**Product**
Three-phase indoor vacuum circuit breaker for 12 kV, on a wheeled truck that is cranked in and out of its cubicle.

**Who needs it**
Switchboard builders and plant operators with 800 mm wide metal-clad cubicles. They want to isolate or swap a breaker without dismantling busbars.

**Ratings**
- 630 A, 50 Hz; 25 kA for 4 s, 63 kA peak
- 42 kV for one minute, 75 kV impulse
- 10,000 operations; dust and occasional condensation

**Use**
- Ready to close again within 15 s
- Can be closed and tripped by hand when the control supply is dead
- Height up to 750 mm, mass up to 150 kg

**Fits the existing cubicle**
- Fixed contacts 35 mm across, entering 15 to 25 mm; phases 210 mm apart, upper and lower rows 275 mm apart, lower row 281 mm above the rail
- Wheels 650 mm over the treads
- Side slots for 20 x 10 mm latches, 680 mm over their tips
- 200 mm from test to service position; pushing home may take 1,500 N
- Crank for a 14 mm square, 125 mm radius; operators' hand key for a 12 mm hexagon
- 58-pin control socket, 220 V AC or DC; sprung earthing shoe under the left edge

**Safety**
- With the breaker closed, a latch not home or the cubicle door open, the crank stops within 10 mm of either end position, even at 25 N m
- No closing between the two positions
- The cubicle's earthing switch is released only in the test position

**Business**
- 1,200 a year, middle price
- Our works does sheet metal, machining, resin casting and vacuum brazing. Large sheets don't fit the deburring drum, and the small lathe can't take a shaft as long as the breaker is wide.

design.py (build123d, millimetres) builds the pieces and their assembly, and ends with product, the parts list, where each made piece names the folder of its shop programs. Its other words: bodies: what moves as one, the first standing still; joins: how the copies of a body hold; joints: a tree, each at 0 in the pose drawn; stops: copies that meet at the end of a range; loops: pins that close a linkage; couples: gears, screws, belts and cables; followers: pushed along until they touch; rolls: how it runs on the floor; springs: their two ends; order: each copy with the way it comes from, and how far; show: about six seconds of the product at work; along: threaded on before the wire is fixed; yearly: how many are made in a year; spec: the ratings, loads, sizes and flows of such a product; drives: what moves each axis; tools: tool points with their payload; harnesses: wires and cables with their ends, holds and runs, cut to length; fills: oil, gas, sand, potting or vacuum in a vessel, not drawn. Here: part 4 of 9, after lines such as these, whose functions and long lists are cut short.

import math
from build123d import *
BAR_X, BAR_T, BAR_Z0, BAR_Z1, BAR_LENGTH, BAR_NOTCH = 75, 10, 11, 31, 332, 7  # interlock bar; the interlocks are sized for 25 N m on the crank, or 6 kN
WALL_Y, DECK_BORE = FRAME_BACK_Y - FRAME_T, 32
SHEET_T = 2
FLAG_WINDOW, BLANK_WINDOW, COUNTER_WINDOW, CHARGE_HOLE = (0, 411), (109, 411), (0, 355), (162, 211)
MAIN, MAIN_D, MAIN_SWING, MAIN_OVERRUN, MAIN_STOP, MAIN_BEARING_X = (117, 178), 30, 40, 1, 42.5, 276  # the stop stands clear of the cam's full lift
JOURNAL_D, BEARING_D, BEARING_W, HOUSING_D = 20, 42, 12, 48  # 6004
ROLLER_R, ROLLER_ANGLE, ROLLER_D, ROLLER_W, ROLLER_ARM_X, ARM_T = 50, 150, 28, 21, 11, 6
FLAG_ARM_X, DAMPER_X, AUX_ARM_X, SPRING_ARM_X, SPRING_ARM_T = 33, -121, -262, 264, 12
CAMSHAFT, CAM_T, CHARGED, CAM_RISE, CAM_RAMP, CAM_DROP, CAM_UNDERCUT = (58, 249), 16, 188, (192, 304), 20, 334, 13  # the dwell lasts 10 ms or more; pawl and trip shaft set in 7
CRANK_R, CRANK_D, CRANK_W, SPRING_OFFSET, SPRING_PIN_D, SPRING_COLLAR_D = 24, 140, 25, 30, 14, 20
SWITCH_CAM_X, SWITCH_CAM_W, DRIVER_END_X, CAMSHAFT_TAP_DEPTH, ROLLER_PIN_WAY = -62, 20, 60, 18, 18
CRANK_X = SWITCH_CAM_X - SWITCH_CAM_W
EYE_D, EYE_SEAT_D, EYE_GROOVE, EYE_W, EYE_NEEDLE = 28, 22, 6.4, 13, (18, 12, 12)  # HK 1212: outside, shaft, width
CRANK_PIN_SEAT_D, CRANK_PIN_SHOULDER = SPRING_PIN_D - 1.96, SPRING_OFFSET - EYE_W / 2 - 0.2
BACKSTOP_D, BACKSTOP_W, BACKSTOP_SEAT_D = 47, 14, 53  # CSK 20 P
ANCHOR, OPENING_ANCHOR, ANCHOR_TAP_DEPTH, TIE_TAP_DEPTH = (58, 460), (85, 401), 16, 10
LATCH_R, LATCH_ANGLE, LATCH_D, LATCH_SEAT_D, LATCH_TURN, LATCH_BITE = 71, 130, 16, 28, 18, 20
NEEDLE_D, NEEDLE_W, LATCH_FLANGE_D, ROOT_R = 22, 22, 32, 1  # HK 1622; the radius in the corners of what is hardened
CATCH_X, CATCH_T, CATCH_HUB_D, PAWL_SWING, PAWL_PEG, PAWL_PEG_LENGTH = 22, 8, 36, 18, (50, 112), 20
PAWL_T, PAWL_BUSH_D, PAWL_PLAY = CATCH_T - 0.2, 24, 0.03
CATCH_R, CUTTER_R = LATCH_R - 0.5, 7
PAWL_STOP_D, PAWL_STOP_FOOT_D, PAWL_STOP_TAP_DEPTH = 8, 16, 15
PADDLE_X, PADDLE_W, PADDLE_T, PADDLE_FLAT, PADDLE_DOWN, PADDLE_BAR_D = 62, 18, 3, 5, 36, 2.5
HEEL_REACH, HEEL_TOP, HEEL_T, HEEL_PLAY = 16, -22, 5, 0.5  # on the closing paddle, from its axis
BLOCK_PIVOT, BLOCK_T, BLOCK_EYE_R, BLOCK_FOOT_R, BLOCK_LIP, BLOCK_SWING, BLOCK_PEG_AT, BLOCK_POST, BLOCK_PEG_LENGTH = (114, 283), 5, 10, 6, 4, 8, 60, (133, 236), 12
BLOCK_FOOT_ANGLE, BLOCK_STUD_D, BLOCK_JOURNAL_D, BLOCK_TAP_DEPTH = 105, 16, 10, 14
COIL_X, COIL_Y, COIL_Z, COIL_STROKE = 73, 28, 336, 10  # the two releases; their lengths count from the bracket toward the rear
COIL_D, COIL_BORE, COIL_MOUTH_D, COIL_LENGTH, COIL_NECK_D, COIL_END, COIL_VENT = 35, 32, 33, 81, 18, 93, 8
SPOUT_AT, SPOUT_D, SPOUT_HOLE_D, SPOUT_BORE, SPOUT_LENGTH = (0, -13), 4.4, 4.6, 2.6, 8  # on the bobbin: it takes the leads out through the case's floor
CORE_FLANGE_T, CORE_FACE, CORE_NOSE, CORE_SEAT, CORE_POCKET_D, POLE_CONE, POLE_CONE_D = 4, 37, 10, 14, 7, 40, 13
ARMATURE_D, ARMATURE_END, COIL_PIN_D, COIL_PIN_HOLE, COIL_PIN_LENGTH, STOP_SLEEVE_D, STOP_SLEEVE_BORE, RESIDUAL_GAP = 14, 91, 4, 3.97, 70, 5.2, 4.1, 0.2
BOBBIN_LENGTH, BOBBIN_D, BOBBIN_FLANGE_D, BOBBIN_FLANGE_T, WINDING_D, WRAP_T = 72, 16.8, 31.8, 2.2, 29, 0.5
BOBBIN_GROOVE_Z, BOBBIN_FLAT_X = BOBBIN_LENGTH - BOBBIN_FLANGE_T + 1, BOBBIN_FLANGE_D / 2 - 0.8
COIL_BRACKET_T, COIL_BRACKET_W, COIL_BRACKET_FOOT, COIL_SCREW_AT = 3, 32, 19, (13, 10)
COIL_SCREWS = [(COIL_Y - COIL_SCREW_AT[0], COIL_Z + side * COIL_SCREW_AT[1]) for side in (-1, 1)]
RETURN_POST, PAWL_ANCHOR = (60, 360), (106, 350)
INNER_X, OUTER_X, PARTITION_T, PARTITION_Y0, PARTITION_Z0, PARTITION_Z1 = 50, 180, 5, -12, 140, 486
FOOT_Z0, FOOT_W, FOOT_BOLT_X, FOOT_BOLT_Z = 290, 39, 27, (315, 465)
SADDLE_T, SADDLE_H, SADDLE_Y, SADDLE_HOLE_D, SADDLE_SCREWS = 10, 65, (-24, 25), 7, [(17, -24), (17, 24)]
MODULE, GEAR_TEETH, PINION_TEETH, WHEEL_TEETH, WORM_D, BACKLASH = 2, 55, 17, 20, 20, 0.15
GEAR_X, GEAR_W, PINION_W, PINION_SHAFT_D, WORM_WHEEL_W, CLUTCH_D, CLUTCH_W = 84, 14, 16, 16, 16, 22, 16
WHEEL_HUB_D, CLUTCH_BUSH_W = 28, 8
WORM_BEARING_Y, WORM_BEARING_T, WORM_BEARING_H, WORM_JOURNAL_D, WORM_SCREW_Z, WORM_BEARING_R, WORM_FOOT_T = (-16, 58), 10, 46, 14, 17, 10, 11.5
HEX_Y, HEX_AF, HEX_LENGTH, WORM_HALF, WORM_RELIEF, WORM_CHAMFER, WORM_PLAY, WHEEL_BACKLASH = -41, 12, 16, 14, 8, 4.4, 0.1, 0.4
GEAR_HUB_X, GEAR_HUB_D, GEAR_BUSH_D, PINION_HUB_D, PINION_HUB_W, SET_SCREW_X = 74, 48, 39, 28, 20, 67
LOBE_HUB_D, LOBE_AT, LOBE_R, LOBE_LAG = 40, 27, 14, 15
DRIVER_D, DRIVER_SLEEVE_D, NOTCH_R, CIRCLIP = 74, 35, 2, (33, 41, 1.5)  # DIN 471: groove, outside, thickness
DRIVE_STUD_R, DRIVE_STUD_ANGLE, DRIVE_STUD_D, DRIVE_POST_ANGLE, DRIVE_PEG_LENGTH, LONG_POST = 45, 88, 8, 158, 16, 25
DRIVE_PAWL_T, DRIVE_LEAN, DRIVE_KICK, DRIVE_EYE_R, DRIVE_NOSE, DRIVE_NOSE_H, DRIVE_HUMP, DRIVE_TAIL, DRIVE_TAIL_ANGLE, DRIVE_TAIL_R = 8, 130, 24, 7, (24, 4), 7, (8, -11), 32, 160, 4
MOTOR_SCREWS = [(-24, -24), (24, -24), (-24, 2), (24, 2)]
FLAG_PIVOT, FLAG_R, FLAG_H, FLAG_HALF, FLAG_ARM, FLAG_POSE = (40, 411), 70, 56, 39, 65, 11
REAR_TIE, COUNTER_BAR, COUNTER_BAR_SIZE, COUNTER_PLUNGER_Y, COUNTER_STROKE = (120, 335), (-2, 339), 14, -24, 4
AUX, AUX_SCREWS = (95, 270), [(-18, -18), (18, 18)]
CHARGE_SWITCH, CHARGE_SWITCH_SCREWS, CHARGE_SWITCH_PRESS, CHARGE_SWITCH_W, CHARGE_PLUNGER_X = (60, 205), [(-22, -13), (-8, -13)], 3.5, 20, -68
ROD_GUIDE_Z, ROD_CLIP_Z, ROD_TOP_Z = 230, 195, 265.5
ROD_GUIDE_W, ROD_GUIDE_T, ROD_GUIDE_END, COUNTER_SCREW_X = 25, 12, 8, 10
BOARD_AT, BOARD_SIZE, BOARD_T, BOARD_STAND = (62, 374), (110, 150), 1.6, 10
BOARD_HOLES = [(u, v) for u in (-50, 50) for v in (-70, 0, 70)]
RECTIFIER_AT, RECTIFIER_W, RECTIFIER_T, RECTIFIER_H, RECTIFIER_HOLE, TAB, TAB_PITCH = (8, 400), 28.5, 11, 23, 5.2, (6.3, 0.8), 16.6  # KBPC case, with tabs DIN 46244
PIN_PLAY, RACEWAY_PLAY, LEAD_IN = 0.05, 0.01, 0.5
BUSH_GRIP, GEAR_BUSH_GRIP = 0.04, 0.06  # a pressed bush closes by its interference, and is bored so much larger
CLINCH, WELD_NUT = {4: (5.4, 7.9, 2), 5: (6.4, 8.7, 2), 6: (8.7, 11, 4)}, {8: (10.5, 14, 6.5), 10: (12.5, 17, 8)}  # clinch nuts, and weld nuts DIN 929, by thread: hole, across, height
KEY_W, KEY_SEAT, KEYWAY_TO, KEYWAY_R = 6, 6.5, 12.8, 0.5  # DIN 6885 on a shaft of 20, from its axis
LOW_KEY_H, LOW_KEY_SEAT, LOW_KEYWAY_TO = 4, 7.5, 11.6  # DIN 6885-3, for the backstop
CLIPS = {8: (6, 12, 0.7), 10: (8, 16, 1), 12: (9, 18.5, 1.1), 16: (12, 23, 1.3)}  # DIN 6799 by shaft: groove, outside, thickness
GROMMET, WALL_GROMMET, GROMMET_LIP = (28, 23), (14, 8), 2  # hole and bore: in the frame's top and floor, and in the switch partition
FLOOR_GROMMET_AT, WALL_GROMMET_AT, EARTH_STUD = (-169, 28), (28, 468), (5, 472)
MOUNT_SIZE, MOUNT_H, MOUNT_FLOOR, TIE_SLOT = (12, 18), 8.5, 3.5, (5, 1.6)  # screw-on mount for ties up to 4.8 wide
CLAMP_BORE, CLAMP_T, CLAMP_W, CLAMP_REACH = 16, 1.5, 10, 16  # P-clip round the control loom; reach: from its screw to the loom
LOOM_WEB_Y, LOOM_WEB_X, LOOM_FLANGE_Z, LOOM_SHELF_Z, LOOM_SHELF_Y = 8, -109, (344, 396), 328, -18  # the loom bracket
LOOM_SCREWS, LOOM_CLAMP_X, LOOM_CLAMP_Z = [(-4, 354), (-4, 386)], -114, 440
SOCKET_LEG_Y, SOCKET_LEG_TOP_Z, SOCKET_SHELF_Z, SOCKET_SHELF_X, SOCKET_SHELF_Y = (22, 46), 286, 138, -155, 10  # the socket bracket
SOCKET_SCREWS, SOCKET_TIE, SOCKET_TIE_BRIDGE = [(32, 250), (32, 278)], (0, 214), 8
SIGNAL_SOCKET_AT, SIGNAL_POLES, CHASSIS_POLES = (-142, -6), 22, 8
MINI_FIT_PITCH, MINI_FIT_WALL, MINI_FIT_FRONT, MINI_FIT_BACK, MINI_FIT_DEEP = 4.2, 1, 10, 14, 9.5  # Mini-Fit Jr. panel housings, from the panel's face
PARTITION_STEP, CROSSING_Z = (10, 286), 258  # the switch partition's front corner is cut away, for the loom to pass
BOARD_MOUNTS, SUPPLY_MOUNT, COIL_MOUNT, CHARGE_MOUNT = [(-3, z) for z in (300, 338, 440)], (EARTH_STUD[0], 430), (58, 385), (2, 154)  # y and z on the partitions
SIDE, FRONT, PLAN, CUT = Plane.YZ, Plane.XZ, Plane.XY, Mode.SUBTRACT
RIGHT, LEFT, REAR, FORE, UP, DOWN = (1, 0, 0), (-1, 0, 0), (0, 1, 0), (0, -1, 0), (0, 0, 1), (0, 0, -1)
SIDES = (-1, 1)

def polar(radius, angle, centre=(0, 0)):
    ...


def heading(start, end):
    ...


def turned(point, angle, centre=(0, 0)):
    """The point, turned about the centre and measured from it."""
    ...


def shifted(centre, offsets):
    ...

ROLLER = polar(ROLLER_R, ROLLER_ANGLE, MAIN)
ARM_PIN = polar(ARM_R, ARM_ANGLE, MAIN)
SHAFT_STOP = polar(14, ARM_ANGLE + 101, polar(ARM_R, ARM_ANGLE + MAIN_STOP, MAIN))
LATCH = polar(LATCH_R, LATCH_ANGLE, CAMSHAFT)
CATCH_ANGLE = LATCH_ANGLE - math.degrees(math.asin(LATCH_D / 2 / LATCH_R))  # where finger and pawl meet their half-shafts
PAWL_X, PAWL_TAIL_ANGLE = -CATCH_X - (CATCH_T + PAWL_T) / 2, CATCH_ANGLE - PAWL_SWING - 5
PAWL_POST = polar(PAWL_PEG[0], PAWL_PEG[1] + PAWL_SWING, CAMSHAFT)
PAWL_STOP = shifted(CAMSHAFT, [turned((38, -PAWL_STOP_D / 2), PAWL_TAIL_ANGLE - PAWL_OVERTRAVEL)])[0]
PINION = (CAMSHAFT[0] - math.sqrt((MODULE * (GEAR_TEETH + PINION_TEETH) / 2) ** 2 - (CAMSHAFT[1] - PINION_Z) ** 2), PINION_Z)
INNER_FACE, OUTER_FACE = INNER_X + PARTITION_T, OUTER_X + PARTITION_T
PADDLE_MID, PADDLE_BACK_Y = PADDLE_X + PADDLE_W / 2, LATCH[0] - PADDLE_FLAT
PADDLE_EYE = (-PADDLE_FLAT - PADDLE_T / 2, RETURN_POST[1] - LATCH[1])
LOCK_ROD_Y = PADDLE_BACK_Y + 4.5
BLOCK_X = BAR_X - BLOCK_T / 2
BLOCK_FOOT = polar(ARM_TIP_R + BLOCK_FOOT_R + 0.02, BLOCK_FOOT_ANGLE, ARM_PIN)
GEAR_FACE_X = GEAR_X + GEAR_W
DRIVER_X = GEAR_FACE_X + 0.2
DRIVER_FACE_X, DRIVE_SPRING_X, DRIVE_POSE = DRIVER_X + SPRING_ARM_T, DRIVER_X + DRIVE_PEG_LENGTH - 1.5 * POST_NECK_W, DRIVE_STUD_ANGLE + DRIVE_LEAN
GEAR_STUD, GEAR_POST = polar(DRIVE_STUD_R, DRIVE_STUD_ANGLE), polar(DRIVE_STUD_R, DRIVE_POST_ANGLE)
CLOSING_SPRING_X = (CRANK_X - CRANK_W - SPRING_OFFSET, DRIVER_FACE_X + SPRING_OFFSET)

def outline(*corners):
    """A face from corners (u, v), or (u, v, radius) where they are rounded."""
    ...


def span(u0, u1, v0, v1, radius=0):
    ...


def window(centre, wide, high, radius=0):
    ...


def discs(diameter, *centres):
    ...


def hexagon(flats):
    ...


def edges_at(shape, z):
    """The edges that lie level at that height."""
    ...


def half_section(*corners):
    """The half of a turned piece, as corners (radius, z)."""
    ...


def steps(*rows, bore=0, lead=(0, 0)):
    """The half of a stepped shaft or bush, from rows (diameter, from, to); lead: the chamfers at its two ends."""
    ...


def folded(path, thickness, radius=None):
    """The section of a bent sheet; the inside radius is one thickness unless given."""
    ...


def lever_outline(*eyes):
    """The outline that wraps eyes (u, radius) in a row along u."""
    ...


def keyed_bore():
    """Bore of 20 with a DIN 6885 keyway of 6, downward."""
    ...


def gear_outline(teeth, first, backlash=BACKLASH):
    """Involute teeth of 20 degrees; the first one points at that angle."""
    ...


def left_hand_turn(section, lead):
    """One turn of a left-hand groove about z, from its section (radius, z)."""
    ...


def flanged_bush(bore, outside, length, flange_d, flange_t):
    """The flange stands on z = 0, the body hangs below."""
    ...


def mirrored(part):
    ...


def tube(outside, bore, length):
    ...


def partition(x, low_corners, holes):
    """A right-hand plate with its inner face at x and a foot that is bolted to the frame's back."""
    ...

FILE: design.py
def inner_partition(*more):
    bend_y, rear, slot = WALL_Y - PARTITION_T - 6, WALL_Y - 1, MAIN_D / 2 + 2
    low = [(bend_y, FOOT_Z0 - 6), (rear, FOOT_Z0 - 20), (rear, MAIN[1] + slot), (MAIN[0] - slot, MAIN[1] + slot, slot), (MAIN[0] - slot, MAIN[1] - slot, slot), (rear, MAIN[1] - slot), (rear, PARTITION_Z0, 4), (PARTITION_Y0, PARTITION_Z0, 6)]
    return partition(INNER_X, low, [(LATCH_SEAT_D, LATCH), (6.6, FLAG_PIVOT, REAR_TIE, COUNTER_BAR), (9, ANCHOR), (6, RETURN_POST, *shifted(MAIN, SADDLE_SCREWS)), (5, RECTIFIER_AT), (4, *COIL_SCREWS, COIL_MOUNT), *more])


def rod_guide_screws():
    return [(LOCK_ROD_Y + side * 7, ROD_GUIDE_Z + ROD_GUIDE_T / 2) for side in SIDES]


def worm_screws():
    return [(y + WORM_BEARING_T / 2, CHARGE_HOLE[1] + side * WORM_SCREW_Z) for y in WORM_BEARING_Y for side in SIDES]


def make_right_partition():
    return inner_partition((HOUSING_D, CAMSHAFT), (PINION_SHAFT_D + 4, PINION), (14, ARM_PIN), (8, SHAFT_STOP), (6.6, BLOCK_PIVOT), (6, BLOCK_POST), (4.5, *rod_guide_screws()))


def make_left_partition():
    return mirrored(inner_partition((BACKSTOP_SEAT_D, CAMSHAFT), (ROLLER_PIN_WAY, ROLLER), (8.1, PAWL_STOP), (6, PAWL_ANCHOR), (3, *shifted(CHARGE_SWITCH, CHARGE_SWITCH_SCREWS)), (4, CHARGE_MOUNT)))


def make_motor_partition():
    low = [(WALL_Y - PARTITION_T - 6, 240, 6), (74, 215, 6), (74, PARTITION_Z0, 6), (WORM_BEARING_Y[0] - 4, PARTITION_Z0, 6), (WORM_BEARING_Y[0] - 4, 240, 6), (PARTITION_Y0, 250, 6)]
    return partition(OUTER_X, low, [(9, ANCHOR), (PINION_SHAFT_D + 4, PINION), (6.6, *shifted(PINION, MOTOR_SCREWS)), (5, RECTIFIER_AT, *worm_screws())])

def make_switch_partition():
    (step_y, step_z), foot = PARTITION_STEP, 240
    low = [(WALL_Y - PARTITION_T - 6, foot, 6), (step_y, foot, 6), (step_y, step_z, 6), (PARTITION_Y0, step_z, 6)]
    wiring = [(5, EARTH_STUD), (WALL_GROMMET[0], WALL_GROMMET_AT), (4, *LOOM_SCREWS, *SOCKET_SCREWS, *BOARD_MOUNTS, SUPPLY_MOUNT)]
    return mirrored(partition(OUTER_X, low, [(9, ANCHOR), (4.5, *shifted(AUX, AUX_SCREWS)), (3, *shifted(BOARD_AT, BOARD_HOLES)), *wiring]))


def mini_fit_size(poles, more=0):
    """Of a two-row Mini-Fit Jr. plug, with so much more all round."""
    return [count * MINI_FIT_PITCH + 1.2 + 2 * more for count in (poles / 2, 2)]


def make_loom_bracket():
    """It stands between the control loom and the left closing spring, and carries the loom's clamp and the signal socket."""
    t, back, (low, high) = SHEET_T, LOOM_WEB_Y + SHEET_T, LOOM_FLANGE_Z
    screw, root, knee = (LOOM_CLAMP_X - CLAMP_REACH, LOOM_CLAMP_Z), 2 * SIGNAL_SOCKET_AT[0] - LOOM_WEB_X, LOOM_SHELF_Z + 3 * t
    top, pad = LOOM_CLAMP_Z + CLAMP_W, screw[0] - CLAMP_W
    with BuildPart() as bracket:
        extrude(FRONT.offset(-back) * outline((root, knee), (LOOM_WEB_X, knee), (LOOM_WEB_X, top, 4), (pad, top, 4), (pad, high, 10), (root, high)), amount=t)
        extrude(PLAN.offset(low) * folded([(root, back), (-OUTER_X, back), (-OUTER_X, PARTITION_Y0)], t), amount=high - low)
        extrude(SIDE.offset(root) * folded([(LOOM_SHELF_Y, LOOM_SHELF_Z), (back, LOOM_SHELF_Z), (back, knee)], t), amount=LOOM_WEB_X - root)
        fillet(bracket.edges().filter_by(Axis.Z).group_by(Axis.Y)[0], 3)
        extrude(PLAN.offset(LOOM_SHELF_Z) * window(SIGNAL_SOCKET_AT, *mini_fit_size(SIGNAL_POLES, MINI_FIT_WALL + 0.1)), amount=t, mode=CUT)
        extrude(SIDE.offset(-OUTER_X) * discs(4.5, *LOOM_SCREWS), amount=t, mode=CUT)
        extrude(FRONT.offset(-back) * discs(CLINCH[4][0], screw), amount=t, mode=CUT)
    return bracket.part


def make_socket_bracket():
    """It hangs under the switch partition, and holds the chassis socket over the hole in the floor; the loom is tied to the bridge between its two slots."""
    t, face, (front, rear), (tie_y, tie_z) = SHEET_T, SIDE.offset(-OUTER_FACE - SHEET_T), SOCKET_LEG_Y, SOCKET_TIE
    knee, top, ear = SOCKET_SHELF_Z + 3 * t, SOCKET_LEG_TOP_Z, tie_y - PARTITION_Y0
    with BuildPart() as bracket:
        with BuildSketch(face):
            add(outline((rear, knee), (rear, top, 4), (front, top, 4), (front, tie_z + ear, 6), (PARTITION_Y0, tie_z + ear, 4), (PARTITION_Y0, tie_z - ear, 4), (SOCKET_SHELF_Y, tie_z - ear, 6), (SOCKET_SHELF_Y, knee)))
            with Locations(*[(tie_y + side * (SOCKET_TIE_BRIDGE + 3) / 2, tie_z) for side in SIDES]):
                RectangleRounded(3, TIE_SLOT[0] + 1, 1, mode=CUT)
        extrude(amount=t)
        extrude(FRONT.offset(-rear) * folded([(-OUTER_FACE - t, knee), (-OUTER_FACE - t, SOCKET_SHELF_Z), (SOCKET_SHELF_X, SOCKET_SHELF_Z)], t), amount=rear - SOCKET_SHELF_Y)
        fillet(bracket.edges().filter_by(Axis.Z).group_by(Axis.X)[-1], 3)
        extrude(PLAN.offset(SOCKET_SHELF_Z) * window(FLOOR_GROMMET_AT, *mini_fit_size(CHASSIS_POLES, MINI_FIT_WALL + 0.1)[::-1]), amount=t, mode=CUT)
        extrude(face * discs(4.5, *SOCKET_SCREWS), amount=t, mode=CUT)
    return bracket.part


def make_tie_rod():
    """Spaces the inner partitions; one of them is the flag's pivot."""
    groove, _, clip = CLIPS[10]
    near, far = FLAG_HALF + 0.2, FLAG_HALF + 0.25 + clip
    with BuildPart() as rod:
        revolve(steps((10, -INNER_X, -far), (groove, -far, -near), (10, -near, near), (groove, near, far), (10, far, INNER_X)), Axis.Z)
        for side in SIDES:
            extrude(PLAN.offset(side * INNER_X) * discs(6), amount=-side * TIE_TAP_DEPTH, mode=CUT)  # M6
    return rod.part


ANCHOR_SEAT = round((CLOSING_SPRING_X[1] - CLOSING_SPRING_X[0]) / 2) - INNER_FACE


def make_anchor_rod():
    """A closing spring's hook lies between its collars."""
    long = OUTER_X - INNER_FACE
    marks = [0, *[ANCHOR_SEAT + off for off in (-9, -6, 6, 9)], long]
    with BuildPart() as rod:
        revolve(steps(*[(SPRING_COLLAR_D if k % 2 else SPRING_PIN_D, z0, z1) for k, (z0, z1) in enumerate(zip(marks, marks[1:]))]), Axis.Z)
        extrude(discs(8), amount=ANCHOR_TAP_DEPTH, mode=CUT)  # M8
        extrude(PLAN.offset(long) * discs(8), amount=-ANCHOR_TAP_DEPTH, mode=CUT)
    return rod.part


def make_counter_bar():
    with BuildPart() as bar:
        extrude(SIDE * window((0, 0), COUNTER_BAR_SIZE, COUNTER_BAR_SIZE), amount=INNER_X, both=True)
        for side in SIDES:
            extrude(SIDE.offset(side * INNER_X) * discs(6), amount=-side * 12, mode=CUT)  # M6
        extrude(discs(3.4, (-COUNTER_SCREW_X, 0), (COUNTER_SCREW_X, 0)), amount=COUNTER_BAR_SIZE, both=True, mode=CUT)
    return bar.part


KEYS = {"Crank key": (CRANK_X - 4, 36), "Cam key": ((CATCH_X + CATCH_T - CAM_T / 2) / 2, 36), "Driver key": (GEAR_X + 1, 45)}  # middle and length
CAMSHAFT_X = (CRANK_X - CRANK_W, DRIVER_FACE_X)


def camshaft_profile():
    return steps((JOURNAL_D, *CAMSHAFT_X), lead=(LEAD_IN, LEAD_IN))


def make_camshaft():
    with BuildPart() as shaft:
        revolve(Rot(0, 90, 0) * camshaft_profile(), Axis.X)
        for x, long in KEYS.values():
            extrude(PLAN.offset(-KEY_SEAT) * window((x, 0), long, KEY_W, KEY_W / 2), amount=-KEY_W, mode=CUT)  # DIN 6885
        extrude(PLAN.offset(-LOW_KEY_SEAT) * window((BACKSTOP_X, 0), BACKSTOP_W + KEY_W, KEY_W, KEY_W / 2), amount=-KEY_W, mode=CUT)  # DIN 6885-3
        extrude(SIDE.offset(CAMSHAFT_X[0]) * discs(8), amount=CAMSHAFT_TAP_DEPTH, mode=CUT)  # M8
    return shaft.part


def cam_rise():
    """Points of the flank that swings the main shaft from open to just past its pawl: at an even rate between two ramps, so that the contacts meet at 0.5 m/s."""

    def ramp(past):
        return min(max(past, 0), CAM_RAMP) ** 2 / (2 * CAM_RAMP) + max(past - CAM_RAMP, 0)

    def roller(turn):
        start, easing = CAM_RISE[0], CAM_RISE[1] - CAM_RAMP
        swing = (MAIN_SWING + MAIN_OVERRUN) * (ramp(turn - start) - ramp(turn - easing)) / (easing - start)
        return Vector(turned(polar(ROLLER_R, ROLLER_ANGLE + swing, MAIN), -turn, CAMSHAFT))

    points = []
    for turn in range(CAM_RISE[0], CAM_RISE[1] + 1, 4):
        along = (roller(turn + 0.01) - roller(turn - 0.01)).normalized()
        points.append(roller(turn) + Vector(along.Y, -along.X) * (ROLLER_D / 2 + 0.02))
    return points


def make_cam():
    rise = cam_rise()
    base, crest, crest_at = rise[0].length, rise[-1].length, heading((0, 0), tuple(rise[-1]))
    nose_at = crest_at - (CAM_DROP - CAM_RISE[1])
    root = polar(base, nose_at + CAM_UNDERCUT)
    with BuildPart() as cam:
        with BuildSketch(SIDE) as face:
            with BuildLine():
                Spline(*rise)
                ThreePointArc(rise[-1], polar(crest, (crest_at + nose_at) / 2), polar(crest, nose_at))
                Line(polar(crest, nose_at), root)
                ThreePointArc(root, polar(base, 180), rise[0])
            make_face()
            fillet(face.vertices().sort_by_distance(polar(crest, nose_at))[0], 3)
            fillet(face.vertices().sort_by_distance(root)[0], CUTTER_R)
            add(keyed_bore(), mode=CUT)
        extrude(amount=CAM_T / 2, both=True)
    return cam.part


def catch_outline(lead, trail, root):
    """A wing whose leading face meets a half-shaft, and whose rim passes under that shaft's flat."""
    with BuildSketch() as wing:
        with BuildLine():
            ThreePointArc(polar(CATCH_R, trail), polar(CATCH_R, (lead + trail) / 2), polar(CATCH_R, lead))
            Polyline(polar(CATCH_R, lead), polar(CATCH_R - 12, lead), *root, polar(CATCH_R, trail))
        make_face()
    return wing.sketch


def milled(*shapes):
    """The shapes as one outline, with the inside corners that the cutter leaves."""
    with BuildSketch() as sketch:
        add(shapes)
        offset(amount=CUTTER_R)
        offset(amount=-CUTTER_R)
    return sketch.sketch


def make_stop_finger():  # holds the charged springs on the closing shaft
    lead, hub = CATCH_ANGLE - CHARGED, CATCH_HUB_D / 2
    wing = milled(discs(CATCH_HUB_D + 2 * ROOT_R + 1), catch_outline(lead, lead - 12, [polar(16, lead + 60), polar(16, lead - 80)]))
    with BuildPart() as finger:
        extrude(SIDE.offset(CATCH_X) * wing, amount=CATCH_T, dir=RIGHT)
        extrude(SIDE.offset(CAM_T / 2) * discs(CATCH_HUB_D), amount=CATCH_X - CAM_T / 2)
        fillet(finger.edges().filter_by(GeomType.CIRCLE).filter_by(lambda edge: math.isclose(edge.radius, hub)).sort_by(Axis.X)[-1], ROOT_R)
        extrude(SIDE * keyed_bore(), amount=CATCH_X + CATCH_T, mode=CUT)
    return finger.part


def make_pawl():
    """Drawn kicked out. Latched, its seat lies over the roller, 8 degrees off the line to its pivot, so that it wants to slip."""
    closed = polar(ROLLER_R, ROLLER_ANGLE + MAIN_SWING, MAIN)
    normal = heading(closed, CAMSHAFT) - 8
    seat = polar(ROLLER_D / 2 + 0.02, normal, closed)
    toe, heel = (turned(polar(way, normal + 90, seat), PAWL_SWING, CAMSHAFT) for way in (3, -11))
    roller = turned(ROLLER, 0, CAMSHAFT)
    flank = heading(toe, roller) - math.degrees(math.asin((ROLLER_D / 2 + 0.02) / math.dist(toe, roller)))
    lead = CATCH_ANGLE + PAWL_SWING
    claw = outline(toe, (*polar(20, flank, toe), 12), (18, -26, 8), (-4, -16), (14, 10), (41, -16, 20), (48, -41, 12), (*heel, 2))
    with BuildPart() as pawl:
        with BuildSketch(SIDE):
            add(milled(discs(CATCH_HUB_D), claw, catch_outline(lead, PAWL_TAIL_ANGLE + PAWL_SWING, [polar(17, 205), (0, 0)])))
            add(discs(PAWL_BUSH_D), mode=CUT)
            add(discs(6, turned(PAWL_POST, 0, CAMSHAFT)), mode=CUT)
        extrude(amount=PAWL_T)
    return pawl.part


def make_pawl_bush():  # the camshaft turns in it
    with BuildPart() as bush:
        revolve(steps((PAWL_BUSH_D + BUSH_GRIP, 0, PAWL_T), bore=JOURNAL_D + PAWL_PLAY + BUSH_GRIP, lead=(LEAD_IN, 0)), Axis.Z)
    return bush.part


def make_pawl_stop():
    shoulder = INNER_X - CATCH_X - CATCH_T - 1
    with BuildPart() as stud:
        revolve(steps((PAWL_STOP_FOOT_D, 0, shoulder), (PAWL_STOP_D, shoulder, INNER_X - CATCH_X), lead=(0, LEAD_IN)), Axis.Z)
        extrude(discs(8), amount=PAWL_STOP_TAP_DEPTH, mode=CUT)  # M8
    return stud.part


SPACER_LENGTH = CATCH_X - CAM_T / 2
CAM_BEARING_X = CATCH_X + CATCH_T + SPACER_LENGTH
BACKSTOP_X, BACKSTOP_LIP, BACKSTOP_BORE = -CAM_BEARING_X - BACKSTOP_W / 2, CAM_BEARING_X + BACKSTOP_W - INNER_FACE, BACKSTOP_D - 0.03


def make_spacer():
    return tube(26, JOURNAL_D + 0.1, SPACER_LENGTH)


def make_thrust_ring():
    return tube(26, JOURNAL_D + 0.1, DRIVER_END_X - CAM_BEARING_X - BEARING_W)


def make_switch_cam(keyed=True):  # its lobe works the charge switch just past dead centre
    with BuildPart() as cam:
        extrude(SIDE * (Rot(0, 0, 90 - LOBE_LAG) * lever_outline((0, LOBE_HUB_D / 2), (LOBE_AT, LOBE_R))), amount=SWITCH_CAM_W, dir=RIGHT)
        extrude(SIDE * (keyed_bore() if keyed else discs(JOURNAL_D)), amount=SWITCH_CAM_W, mode=CUT)
    return cam.part


def make_spring_crank(keyed=True):
    """A full wheel, whose inertia sets the closing speed. The roller pin goes in through one of its two large holes."""
    with BuildPart() as crank:
        extrude(SIDE * discs(CRANK_D), amount=CRANK_W)
        extrude(SIDE * (keyed_bore() if keyed else discs(JOURNAL_D)), amount=CRANK_W, mode=CUT)
        extrude(SIDE * discs(SPRING_PIN_D - 2, (0, CRANK_R)), amount=CRANK_W, mode=CUT)
        extrude(SIDE * discs(ROLLER_PIN_WAY, *[turned(ROLLER, turn, CAMSHAFT) for turn in (0, 180)]), amount=CRANK_W, mode=CUT)
    return crank.part


def make_crank_pin():
    """Pressed in below z = 0; its hardened journal is the raceway of the spring eye's needles."""
    journal, shoulder, end = EYE_NEEDLE[1] / 2, CRANK_PIN_SHOULDER, SPRING_OFFSET + EYE_W / 2 + 0.2
    (groove, _, clip), seat, collar = CLIPS[EYE_NEEDLE[1]], CRANK_PIN_SEAT_D / 2, EYE_SEAT_D / 2
    with BuildPart() as pin:
        revolve(half_section((0, -SPRING_ARM_T), (seat - LEAD_IN, -SPRING_ARM_T), (seat, LEAD_IN - SPRING_ARM_T), (seat, 0), (collar, 0), (collar, shoulder), (journal, shoulder, SHOULDER_R), (journal, end),
                             (groove / 2, end), (groove / 2, end + clip + 0.05), (journal, end + clip + 0.05), (journal, end + 3), (0, end + 3)), Axis.Z)
    return pin.part


def make_spring_eye():  # a closing spring's hook lies still in its groove while the crank pin turns
    rim, groove = EYE_W / 2, EYE_GROOVE / 2
    with BuildPart() as eye:
        revolve(steps((EYE_D, -rim, -groove), (EYE_SEAT_D, -groove, groove), (EYE_D, groove, rim), bore=EYE_NEEDLE[0] - 0.02), Axis.Z)
    return eye.part


CIRCLIP_X, DRIVE_GRIP = GEAR_HUB_X - 0.1, DRIVE_PAWL_T + 0.4


def driver_profile():
    groove, _, thickness = CIRCLIP
    sleeve, seat = DRIVER_SLEEVE_D - PIN_PLAY, CIRCLIP_X - thickness - 0.1
    return steps((sleeve, DRIVER_END_X, seat), (groove, seat, CIRCLIP_X), (sleeve, CIRCLIP_X, DRIVER_X), (DRIVER_D, DRIVER_X, DRIVER_FACE_X), bore=JOURNAL_D, lead=(LEAD_IN, 0))


def notch_corners():
    """Where the notch's floor runs out, its root, and the end of its face, which is square to the pawl."""
    face, floor = DRIVE_NOSE[0] + 0.1, DRIVE_NOSE[1] + 0.02
    return shifted(GEAR_STUD, [turned(corner, DRIVE_POSE) for corner in ((0, floor), (face, floor), (face, -DRIVE_NOSE_H))])


def make_driver():
    """Keyed on the camshaft, it is the right spring's crank; the charging gear runs on its sleeve, and the drive pawl pushes in its notch."""
    run_out, root, lip = notch_corners()
    with BuildPart() as driver:
        revolve(Rot(0, 90, 0) * driver_profile(), Axis.X)
        extrude(SIDE * keyed_bore(), amount=DRIVER_FACE_X, mode=CUT)
        extrude(SIDE.offset(DRIVER_X) * outline(run_out, (*root, NOTCH_R), lip), amount=SPRING_ARM_T, mode=CUT)
        extrude(SIDE.offset(DRIVER_X) * discs(SPRING_PIN_D - 2, (0, CRANK_R)), amount=SPRING_ARM_T, mode=CUT)
        extrude(discs(5, (SET_SCREW_X, 0)), amount=-DRIVER_SLEEVE_D, mode=CUT)  # M5
    return driver.part


def make_charging_gear():
    with BuildPart() as gear:
        extrude(SIDE.offset(GEAR_X) * gear_outline(GEAR_TEETH, heading(CAMSHAFT, PINION)), amount=GEAR_W, dir=RIGHT)
        extrude(SIDE.offset(GEAR_HUB_X) * discs(GEAR_HUB_D), amount=GEAR_X - GEAR_HUB_X)
        for diameter, centre in ((GEAR_BUSH_D, (0, 0)), (DRIVE_STUD_D, GEAR_STUD), (6, GEAR_POST)):
            extrude(SIDE * discs(diameter, centre), amount=GEAR_FACE_X, mode=CUT)
    return gear.part


def make_gear_bush():
    with BuildPart() as bush:
        revolve(steps((GEAR_BUSH_D + GEAR_BUSH_GRIP, 0, GEAR_FACE_X - GEAR_HUB_X), bore=DRIVER_SLEEVE_D + GEAR_BUSH_GRIP, lead=(LEAD_IN, 0)), Axis.Z)
    return bush.part


def stud_end(diameter, start, end):
    """Rows of a journal, and of the groove for its clip."""
    groove, _, clip = CLIPS[diameter]
    return (diameter - PIN_PLAY, start, end), (groove, end, end + clip + 0.05), (diameter - PIN_PLAY, end + clip + 0.05, end + clip + 1.5)


def make_drive_stud():  # pressed in flush with the gear's back
    with BuildPart() as stud:
        revolve(steps((DRIVE_STUD_D + 0.04, -GEAR_W, -LEAD_IN), *stud_end(DRIVE_STUD_D, 0, DRIVE_GRIP), lead=(LEAD_IN, LEAD_IN)), Axis.Z)
    return stud.part


def make_drive_pawl():
    """Just past dead centre its tail rides onto the pinion's hub and lifts its nose, so that neither motor nor key can load the latch."""
    (reach, belly), hump_r = DRIVE_NOSE, DRIVE_EYE_R - 1
    nose = outline((0, belly - 1), (reach, belly, NOTCH_R + 0.2), (reach, belly - DRIVE_NOSE_H, 1), polar(hump_r, -45, DRIVE_HUMP))
    tail = Rot(0, 0, DRIVE_TAIL_ANGLE) * lever_outline((0, DRIVE_EYE_R), (DRIVE_TAIL, DRIVE_TAIL_R))
    with BuildPart() as pawl:
        with BuildSketch(SIDE):
            add(milled(nose, tail, discs(2 * hump_r + 0.4, DRIVE_HUMP)))
            add(discs(DRIVE_STUD_D), mode=CUT)
            add(discs(6, DRIVE_HUMP), mode=CUT)
        extrude(amount=DRIVE_PAWL_T)
    return pawl.part


PINION_X = GEAR_FACE_X - 1 - PINION_W
PINION_PIN_X = PINION_X + PINION_W + PINION_HUB_W - 6


def make_pinion():  # its hub kicks the drive pawl out
    with BuildPart() as pinion:
        extrude(SIDE.offset(PINION_X) * gear_outline(PINION_TEETH, heading(PINION, CAMSHAFT) + 180 / PINION_TEETH), amount=PINION_W, dir=RIGHT)
        extrude(SIDE.offset(PINION_X + PINION_W) * discs(PINION_HUB_D), amount=PINION_HUB_W)
        extrude(SIDE * discs(PINION_SHAFT_D + 0.02), amount=OUTER_X, mode=CUT)
        extrude(FRONT * discs(5, (PINION_PIN_X, 0)), amount=20, both=True, mode=CUT)
    return pinion.part


PINION_CLIP_X = (INNER_FACE + 2.1, CHARGE_HOLE[0] - WORM_WHEEL_W / 2 - CLUTCH_BUSH_W - 1.5, OUTER_X - 3.4)


def pinion_shaft_profile():
    groove, _, clip = CLIPS[PINION_SHAFT_D]
    marks = [INNER_X - 3, *[x + more for x in PINION_CLIP_X for more in (0, clip + 0.05)], OUTER_FACE + 26]
    return steps(*[(groove if k % 2 else PINION_SHAFT_D, x0, x1) for k, (x0, x1) in enumerate(zip(marks, marks[1:]))], lead=(LEAD_IN, LEAD_IN))


def make_pinion_shaft():  # hardened: the two roller clutches run on it
    with BuildPart() as shaft:
        revolve(pinion_shaft_profile(), Axis.Z)
        extrude(SIDE * discs(5, (0, PINION_PIN_X)), amount=PINION_SHAFT_D, both=True, mode=CUT)
    return shaft.part


def make_pinion_bush():
    return flanged_bush(PINION_SHAFT_D + PIN_PLAY + BUSH_GRIP, PINION_SHAFT_D + 4 + BUSH_GRIP, PARTITION_T, 26, 2)


def worm_wheel_profile(rim):
    half, hub_end, bore = WORM_WHEEL_W / 2, PINION_CLIP_X[2] - 0.1 - CHARGE_HOLE[0], PINION_SHAFT_D / 2 + PIN_PLAY / 2
    seat, hub, mouth = CLUTCH_D / 2 - 0.015, WHEEL_HUB_D / 2, -half - CLUTCH_BUSH_W
    return half_section((seat, mouth), (hub, mouth), (hub, -half), (rim / 2, -half), (rim / 2, half), (hub, half), (hub, hub_end), (bore, hub_end), (bore, half), (seat, half))


def make_clutch_bush():  # shuts the roller clutch in, and is the worm wheel's second bearing
    with BuildPart() as bush:
        revolve(steps((CLUTCH_D + BUSH_GRIP, 0, CLUTCH_BUSH_W), bore=PINION_SHAFT_D + PIN_PLAY + BUSH_GRIP, lead=(LEAD_IN, 0)), Axis.Z)
    return bush.part


def make_worm_wheel():
    """Along z; left-hand teeth at the worm's lead angle. It runs on its hub, and drives the shaft through a roller clutch."""
    twist = math.degrees(WORM_WHEEL_W * (MODULE / WORM_D) / (MODULE * WHEEL_TEETH / 2))
    teeth = PLAN.offset(-WORM_WHEEL_W / 2) * gear_outline(WHEEL_TEETH, 90 + twist / 2, WHEEL_BACKLASH)
    with BuildPart() as wheel:
        add(Solid.extrude_linear_with_rotation(teeth, (0, 0, -WORM_WHEEL_W / 2), (0, 0, WORM_WHEEL_W), -twist))
        extrude(discs(CLUTCH_D + 2), amount=WORM_WHEEL_W, both=True, mode=CUT)
        revolve(worm_wheel_profile(CLUTCH_D + 8), Axis.Z)
    return wheel.part


WORM_LEAD, WORM_ROOT_D, WORM_TIP_D, WORM_NOSE = math.pi * MODULE, WORM_D - 2.5 * MODULE, WORM_D + 2 * MODULE, HEX_Y - PINION[0]


def worm_flank(diameter):
    """Half the groove's width there."""
    return WORM_LEAD / 4 + WORM_PLAY / 2 + (diameter - WORM_D) / 2 * math.tan(math.radians(20))


def worm_profile():
    front, back = WORM_BEARING_Y[0] + WORM_BEARING_T + 0.1 - PINION[0], WORM_BEARING_Y[1] - 0.1 - PINION[0]
    journal, relief, end = WORM_JOURNAL_D - PIN_PLAY, WORM_ROOT_D - 0.4, WORM_HALF + WORM_RELIEF
    return steps((journal, WORM_NOSE, front), (18, front, -end), (relief, -end, -WORM_HALF), (WORM_TIP_D, -WORM_HALF, WORM_HALF), (relief, WORM_HALF, end), (18, end, back), (journal, back, back + WORM_BEARING_T))


def make_worm():
    """Along z, which points to the rear from the wheel's axis; one start, left hand, so that a clockwise key charges."""
    root, over = WORM_ROOT_D, WORM_TIP_D + 1
    groove = left_hand_turn([(root / 2, -worm_flank(root)), (over / 2, -worm_flank(over)), (over / 2, worm_flank(over)), (root / 2, worm_flank(root))], WORM_LEAD)
    with BuildPart() as worm:
        revolve(worm_profile(), Axis.Z)
        chamfer([edges_at(worm, side * WORM_HALF).sort_by(SortBy.LENGTH)[-1] for side in SIDES], WORM_CHAMFER)
        with Locations(*[(0, 0, k * WORM_LEAD) for k in range(-3, 3)]):
            add(groove, rotation=(0, 0, 90), mode=CUT)
        extrude(PLAN.offset(WORM_NOSE) * (discs(WORM_TIP_D) - hexagon(HEX_AF)), amount=HEX_LENGTH, mode=CUT)
    return worm.part


def worm_bearing_outline(root=2.5):
    base = OUTER_X - CHARGE_HOLE[0]
    half = [(base, WORM_BEARING_H / 2), (base - WORM_FOOT_T, WORM_BEARING_H / 2, 1), (base - WORM_FOOT_T, WORM_BEARING_R, root), (-WORM_BEARING_R, WORM_BEARING_R, WORM_BEARING_R)]
    return outline(*half, *[(c[0], -c[1], *c[2:]) for c in half[::-1]])


def make_worm_bearing():
    with BuildPart() as block:
        extrude(FRONT * worm_bearing_outline(), amount=WORM_BEARING_T / 2, both=True)
        extrude(FRONT * discs(WORM_JOURNAL_D), amount=WORM_BEARING_T, both=True, mode=CUT)
        extrude(SIDE * discs(5.5, (0, -WORM_SCREW_Z), (0, WORM_SCREW_Z)), amount=OUTER_X - CHARGE_HOLE[0], mode=CUT)
    return block.part


LATCH_COLLAR_X, LATCH_COLLAR_D, SHOULDER_R = PADDLE_X - 2, 20, 0.6
LATCH_HOUSING_X = (36, LATCH_COLLAR_X - 0.2)
LATCH_CLIP_X = LATCH_HOUSING_X[0] - 0.2


def make_latch_housing():
    """Pressed into a partition from its outer face, which is z = 0; its lip takes the half-shaft's thrust."""
    (inner, outer), bore, seat, lip = (x - INNER_FACE for x in LATCH_HOUSING_X), NEEDLE_D / 2 - 0.01, LATCH_SEAT_D / 2 + 0.02, LATCH_D / 2 + 0.5
    with BuildPart() as housing:
        revolve(half_section((bore, inner), (seat, inner), (seat, 0), (LATCH_FLANGE_D / 2, 0), (LATCH_FLANGE_D / 2, outer), (lip, outer), (lip, inner + NEEDLE_W), (bore, inner + NEEDLE_W)), Axis.Z)
        chamfer(housing.edges().filter_by(GeomType.CIRCLE).group_by(Axis.Z)[0], LEAD_IN)
    return housing.part


HALF_SHAFT_X, LATCH_FLAT_ANGLE = (CATCH_X - 1, PADDLE_X + PADDLE_W), LATCH_ANGLE + 180 - LATCH_BITE


def half_shaft_profile(side=1):
    groove, _, clip = CLIPS[LATCH_D]
    inner, seat, journal, collar = HALF_SHAFT_X[0], LATCH_CLIP_X - clip - 0.05, LATCH_D / 2, LATCH_COLLAR_D / 2
    corners = [(0, inner), (journal, inner), (journal, seat), (groove / 2, seat), (groove / 2, LATCH_CLIP_X), (journal, LATCH_CLIP_X), (journal, LATCH_COLLAR_X, SHOULDER_R), (collar, LATCH_COLLAR_X), (collar, PADDLE_X), (0, PADDLE_X)]
    return half_section(*[(radius, side * x, *rounded) for radius, x, *rounded in corners])

def paddle(heel):
    """The button pushes its lower end and the coil the upper; the return spring hooks on the bar across its notch."""
    back, eye, hub, end = FRONT.offset(PADDLE_FLAT), PADDLE_EYE[1], LATCH_COLLAR_D / 2, PADDLE_X + PADDLE_W
    flare = [(PADDLE_X, hub + 8, 3), (LATCH_COLLAR_X, hub + 4), (LATCH_COLLAR_X, -hub - 4), (PADDLE_X, -hub - 8, 3)]
    with BuildPart() as blade:
        extrude(back * outline((PADDLE_X, -PADDLE_DOWN, 2), (end, -PADDLE_DOWN, 2), (end, eye + 4, 2), (PADDLE_X, eye + 4, 2), *flare), amount=PADDLE_T)
        extrude(back * window((PADDLE_MID, eye), 4, 13, 1), amount=PADDLE_T, mode=CUT)
        extrude(SIDE.offset(PADDLE_MID) * discs(PADDLE_BAR_D, PADDLE_EYE), amount=3, both=True)
        extrude(SIDE.offset(end) * discs(LATCH_COLLAR_D), amount=LATCH_COLLAR_X - end)
        extrude(SIDE.offset(end) * outline((1, 1 - hub), (1, hub - 1), (-PADDLE_FLAT, hub + 4), (-PADDLE_FLAT, -hub - 4)), amount=LATCH_COLLAR_X - end)
        if heel:
            extrude(SIDE.offset(PADDLE_X) * span(-PADDLE_FLAT, HEEL_REACH, HEEL_TOP - HEEL_T, HEEL_TOP), amount=PADDLE_W)
            fillet(blade.edges().filter_by(Axis.X).filter_by_position(Axis.Z, HEEL_TOP - HEEL_T - 1, HEEL_TOP + 1).group_by(Axis.Y)[0], ROOT_R)
    return blade.part


def half_shaft(heel):
    """The right one, as it blocks: half of it is left where the catch passes."""
    inner, shoulder = HALF_SHAFT_X[0], CATCH_X + CATCH_T + ROOT_R
    with BuildPart() as shaft:
        revolve(Rot(0, 90, 0) * half_shaft_profile(), Axis.X)
        add(paddle(heel))
        extrude(Rot(LATCH_FLAT_ANGLE, 0, 0) * outline((inner, 0), (shoulder, 0, ROOT_R), (shoulder, LATCH_D), (inner, LATCH_D)), amount=LATCH_D, both=True, mode=CUT)
    return shaft.part


def make_closing_shaft():
    return half_shaft(heel=True)


def make_trip_shaft():
    return mirrored(half_shaft(heel=False))


BLOCK_JOURNAL = (BLOCK_X - 0.2 - INNER_FACE, BLOCK_X + BLOCK_T + 0.2 - INNER_FACE)


def make_closing_block():
    """As it bars a second closing: its lip lies on the paddle's heel, with its shoulder behind. Only a main shaft that is right open lifts it, by its foot."""
    shoulder, seat = LATCH[0] + HEEL_REACH + HEEL_PLAY - BLOCK_PIVOT[0], LATCH[1] + HEEL_TOP + 0.02 - BLOCK_PIVOT[1]
    low, high, tip = seat - HEEL_T + HEEL_PLAY, seat + HEEL_T, shoulder - BLOCK_LIP
    strut = outline((0, -BLOCK_EYE_R + 1), (0, BLOCK_EYE_R - 1), (tip, high, 2), (tip, seat), (shoulder, seat, 0.4), (shoulder, low))
    leg = Rot(0, 0, heading(BLOCK_PIVOT, BLOCK_FOOT) + BLOCK_SWING)
    with BuildPart() as block:
        with BuildSketch(SIDE) as face:
            add([strut, leg * lever_outline((0, BLOCK_EYE_R), (math.dist(BLOCK_PIVOT, BLOCK_FOOT), BLOCK_FOOT_R))])
            fillet(face.vertices().sort_by_distance((-BLOCK_EYE_R, -BLOCK_EYE_R))[0], CUTTER_R)
            add([discs(BLOCK_JOURNAL_D), leg * discs(6, (BLOCK_PEG_AT, 0))], mode=CUT)
        extrude(amount=BLOCK_T)
    return block.part


def make_block_stud():
    with BuildPart() as stud:
        revolve(steps((BLOCK_STUD_D, 0, BLOCK_JOURNAL[0]), *stud_end(BLOCK_JOURNAL_D, *BLOCK_JOURNAL), lead=(0, LEAD_IN)), Axis.Z)
        extrude(discs(6), amount=BLOCK_TAP_DEPTH, mode=CUT)  # M6
    return stud.part


def make_rod_guide():
    with BuildPart() as guide:
        extrude(PLAN.offset(ROD_GUIDE_Z) * span(INNER_FACE, BAR_X + ROD_GUIDE_END, LOCK_ROD_Y - ROD_GUIDE_W / 2, LOCK_ROD_Y + ROD_GUIDE_W / 2), amount=ROD_GUIDE_T)
        extrude(discs(8.1, (BAR_X, LOCK_ROD_Y)), amount=ROD_TOP_Z, mode=CUT)
        extrude(SIDE.offset(INNER_FACE) * discs(4, *rod_guide_screws()), amount=10, mode=CUT)  # M4
    return guide.part


def make_flag():
    """Its face stands behind the fascia's window; the right leg reaches back to the link."""
    t, knuckle = SHEET_T, -FLAG_R + 8
    with BuildPart() as flag:
        extrude(folded([(-FLAG_HALF, knuckle), (-FLAG_HALF, -FLAG_R), (FLAG_HALF, -FLAG_R), (FLAG_HALF, knuckle)], t), amount=FLAG_H / 2, both=True)
        for x in (-FLAG_HALF, FLAG_HALF - t):
            extrude(SIDE.offset(x) * outline((knuckle, -FLAG_H / 2), (12, -9, 8), (12, 9, 8), (knuckle, FLAG_H / 2)), amount=t)
        extrude(SIDE.offset(FLAG_HALF - t) * span(0, FLAG_ARM + 8, -8, 8, 7), amount=t)
        extrude(SIDE * discs(10.2), amount=FLAG_HALF, both=True, mode=CUT)
        extrude(SIDE * discs(8.2, (FLAG_ARM, 0)), amount=FLAG_HALF, mode=CUT)
    return flag.part


def make_control_board():  # plug terminals, varistors and anti-pump relay
    with BuildPart() as board:
        extrude(window((0, 0), *BOARD_SIZE, 2), amount=BOARD_T)
        extrude(discs(3.2, *BOARD_HOLES), amount=BOARD_T, mode=CUT)
    return board.part


# ================================================================ trip and closing releases (along z, which points to the rear)
CONE_LENGTH = (POLE_CONE_D - CORE_POCKET_D) / 2 / math.tan(math.radians(POLE_CONE / 2))
ARMATURE_TIP = CORE_FACE - CONE_LENGTH + COIL_STROKE + RESIDUAL_GAP
STOP_SLEEVE_LENGTH = ARMATURE_TIP - COIL_STROKE - CORE_SEAT
COIL_PIN_DEPTH = PADDLE_BACK_Y + COIL_PIN_LENGTH - COIL_Y - ARMATURE_TIP


def make_coil_bracket():
    """Its foot lies on the partition, toward -x; it serves either side."""
    wall, half = INNER_FACE - COIL_X, COIL_BRACKET_W / 2
    with BuildPart() as bracket:
        extrude(FRONT * folded([(half, 0), (wall, 0), (wall, -COIL_BRACKET_FOOT)], COIL_BRACKET_T), amount=half, both=True)
        extrude(discs(10.2), amount=-COIL_BRACKET_T, mode=CUT)
        extrude(SIDE.offset(wall) * discs(4.5, *[(side * COIL_SCREW_AT[1], -COIL_SCREW_AT[0]) for side in SIDES]), amount=COIL_BRACKET_T, mode=CUT)
    return bracket.part


def make_coil_case():
    """The iron return; its neck guides and stops the armature."""
    guide, floor = ARMATURE_D / 2, CORE_FLANGE_T + BOBBIN_LENGTH
    inside = [(COIL_VENT / 2, COIL_END), (COIL_VENT / 2, ARMATURE_END), (guide, ARMATURE_END), (guide, floor), (COIL_BORE / 2, floor), (COIL_BORE / 2, CORE_FLANGE_T), (COIL_MOUTH_D / 2, CORE_FLANGE_T), (COIL_MOUTH_D / 2, 0)]
    with BuildPart() as case:
        revolve(half_section((COIL_D / 2, 0), (COIL_D / 2, COIL_LENGTH, 1), (COIL_NECK_D / 2, COIL_LENGTH), (COIL_NECK_D / 2, COIL_END, 1), *inside), Axis.Z)
        extrude(PLAN.offset(floor) * discs(SPOUT_HOLE_D, SPOUT_AT), amount=COIL_LENGTH - floor, mode=CUT)
    return case.part


def coil_core_profile():
    return steps((10, -CORE_NOSE, 0), (COIL_MOUTH_D + 0.06, 0, CORE_FLANGE_T), (ARMATURE_D, CORE_FLANGE_T, CORE_FACE))  # M10


def make_coil_core():
    """The fixed pole; its hollow cone gives the pull at the start of the stroke."""
    pin, pocket = COIL_PIN_D / 2 + 0.1, CORE_POCKET_D / 2
    with BuildPart() as core:
        revolve(coil_core_profile(), Axis.Z)
        revolve(half_section((0, -CORE_NOSE), (pin, -CORE_NOSE), (pin, CORE_SEAT), (pocket, CORE_SEAT), (pocket, CORE_FACE - CONE_LENGTH), (POLE_CONE_D / 2, CORE_FACE), (0, CORE_FACE)), Axis.Z, mode=CUT)
    return core.part


def armature_profile():
    radius, shoulder = ARMATURE_D / 2 - PIN_PLAY, ARMATURE_TIP + CONE_LENGTH
    return half_section((0, ARMATURE_TIP), (CORE_POCKET_D / 2 - 0.1, ARMATURE_TIP), (POLE_CONE_D / 2 - 0.1, shoulder), (radius, shoulder), (radius, ARMATURE_END, 1), (0, ARMATURE_END))


def make_armature():
    with BuildPart() as armature:
        revolve(armature_profile(), Axis.Z)
        extrude(PLAN.offset(ARMATURE_TIP) * discs(COIL_PIN_HOLE), amount=COIL_PIN_DEPTH, mode=CUT)
    return armature.part


def stop_sleeve_profile():
    return steps((STOP_SLEEVE_D, -STOP_SLEEVE_LENGTH, 0))


def make_stop_sleeve():
    """It guides the spring, and stops the armature short of the core, so that the two can't stick."""
    with BuildPart() as sleeve:
        revolve(stop_sleeve_profile(), Axis.Z)
        extrude(discs(STOP_SLEEVE_BORE), amount=-STOP_SLEEVE_LENGTH, mode=CUT)
    return sleeve.part


def make_bobbin():
    """Its bore is drafted from the middle to both ends. A groove in the rear flange leads both ends of the wire to the spout; flats on the rims keep the gate's scar off the case."""
    rim, barrel, waist, mouth = BOBBIN_FLANGE_D / 2, BOBBIN_D / 2, ARMATURE_D / 2 + 0.1, ARMATURE_D / 2 + 0.42
    near, far = BOBBIN_FLANGE_T, BOBBIN_LENGTH - BOBBIN_FLANGE_T
    with BuildPart() as bobbin:
        revolve(half_section((rim, 0), (rim, near - 0.2), (barrel, near, 0.4), (barrel, far, 0.4), (rim, far + 0.2), (rim, BOBBIN_LENGTH), (mouth, BOBBIN_LENGTH), (waist, BOBBIN_LENGTH / 2), (mouth, 0)), Axis.Z)
        extrude(PLAN.offset(BOBBIN_LENGTH) * discs(SPOUT_D, SPOUT_AT), amount=SPOUT_LENGTH, taper=0.6)
        extrude(PLAN.offset(far) * discs(SPOUT_BORE, SPOUT_AT), amount=BOBBIN_FLANGE_T + SPOUT_LENGTH, mode=CUT)
        extrude(PLAN.offset(far) * span(-SPOUT_D / 2, SPOUT_D / 2, -rim, -barrel - 0.5), amount=BOBBIN_GROOVE_Z - far, mode=CUT)
        extrude(outline((BOBBIN_FLAT_X, 0), polar(rim, 91, (BOBBIN_FLAT_X, 0)), (2 * rim, 0), polar(rim, -91, (BOBBIN_FLAT_X, 0))), amount=BOBBIN_LENGTH, mode=CUT)
    return bobbin.part


def make_winding():  # 460 ohms: 0.48 A at 220 V, for the 60 ms until the auxiliary switch cuts it
    near, far = BOBBIN_FLANGE_T, BOBBIN_LENGTH - BOBBIN_FLANGE_T
    with BuildPart() as winding:
        revolve(half_section((BOBBIN_D / 2, near, 0.4), (WINDING_D / 2, near), (WINDING_D / 2, far), (BOBBIN_D / 2, far, 0.4)), Axis.Z)
    return winding.part


def coil_wrap():  # polyester tape, between the winding and the earthed case
    return tube(WINDING_D + 2 * WRAP_T, WINDING_D, BOBBIN_LENGTH - 2 * BOBBIN_FLANGE_T)
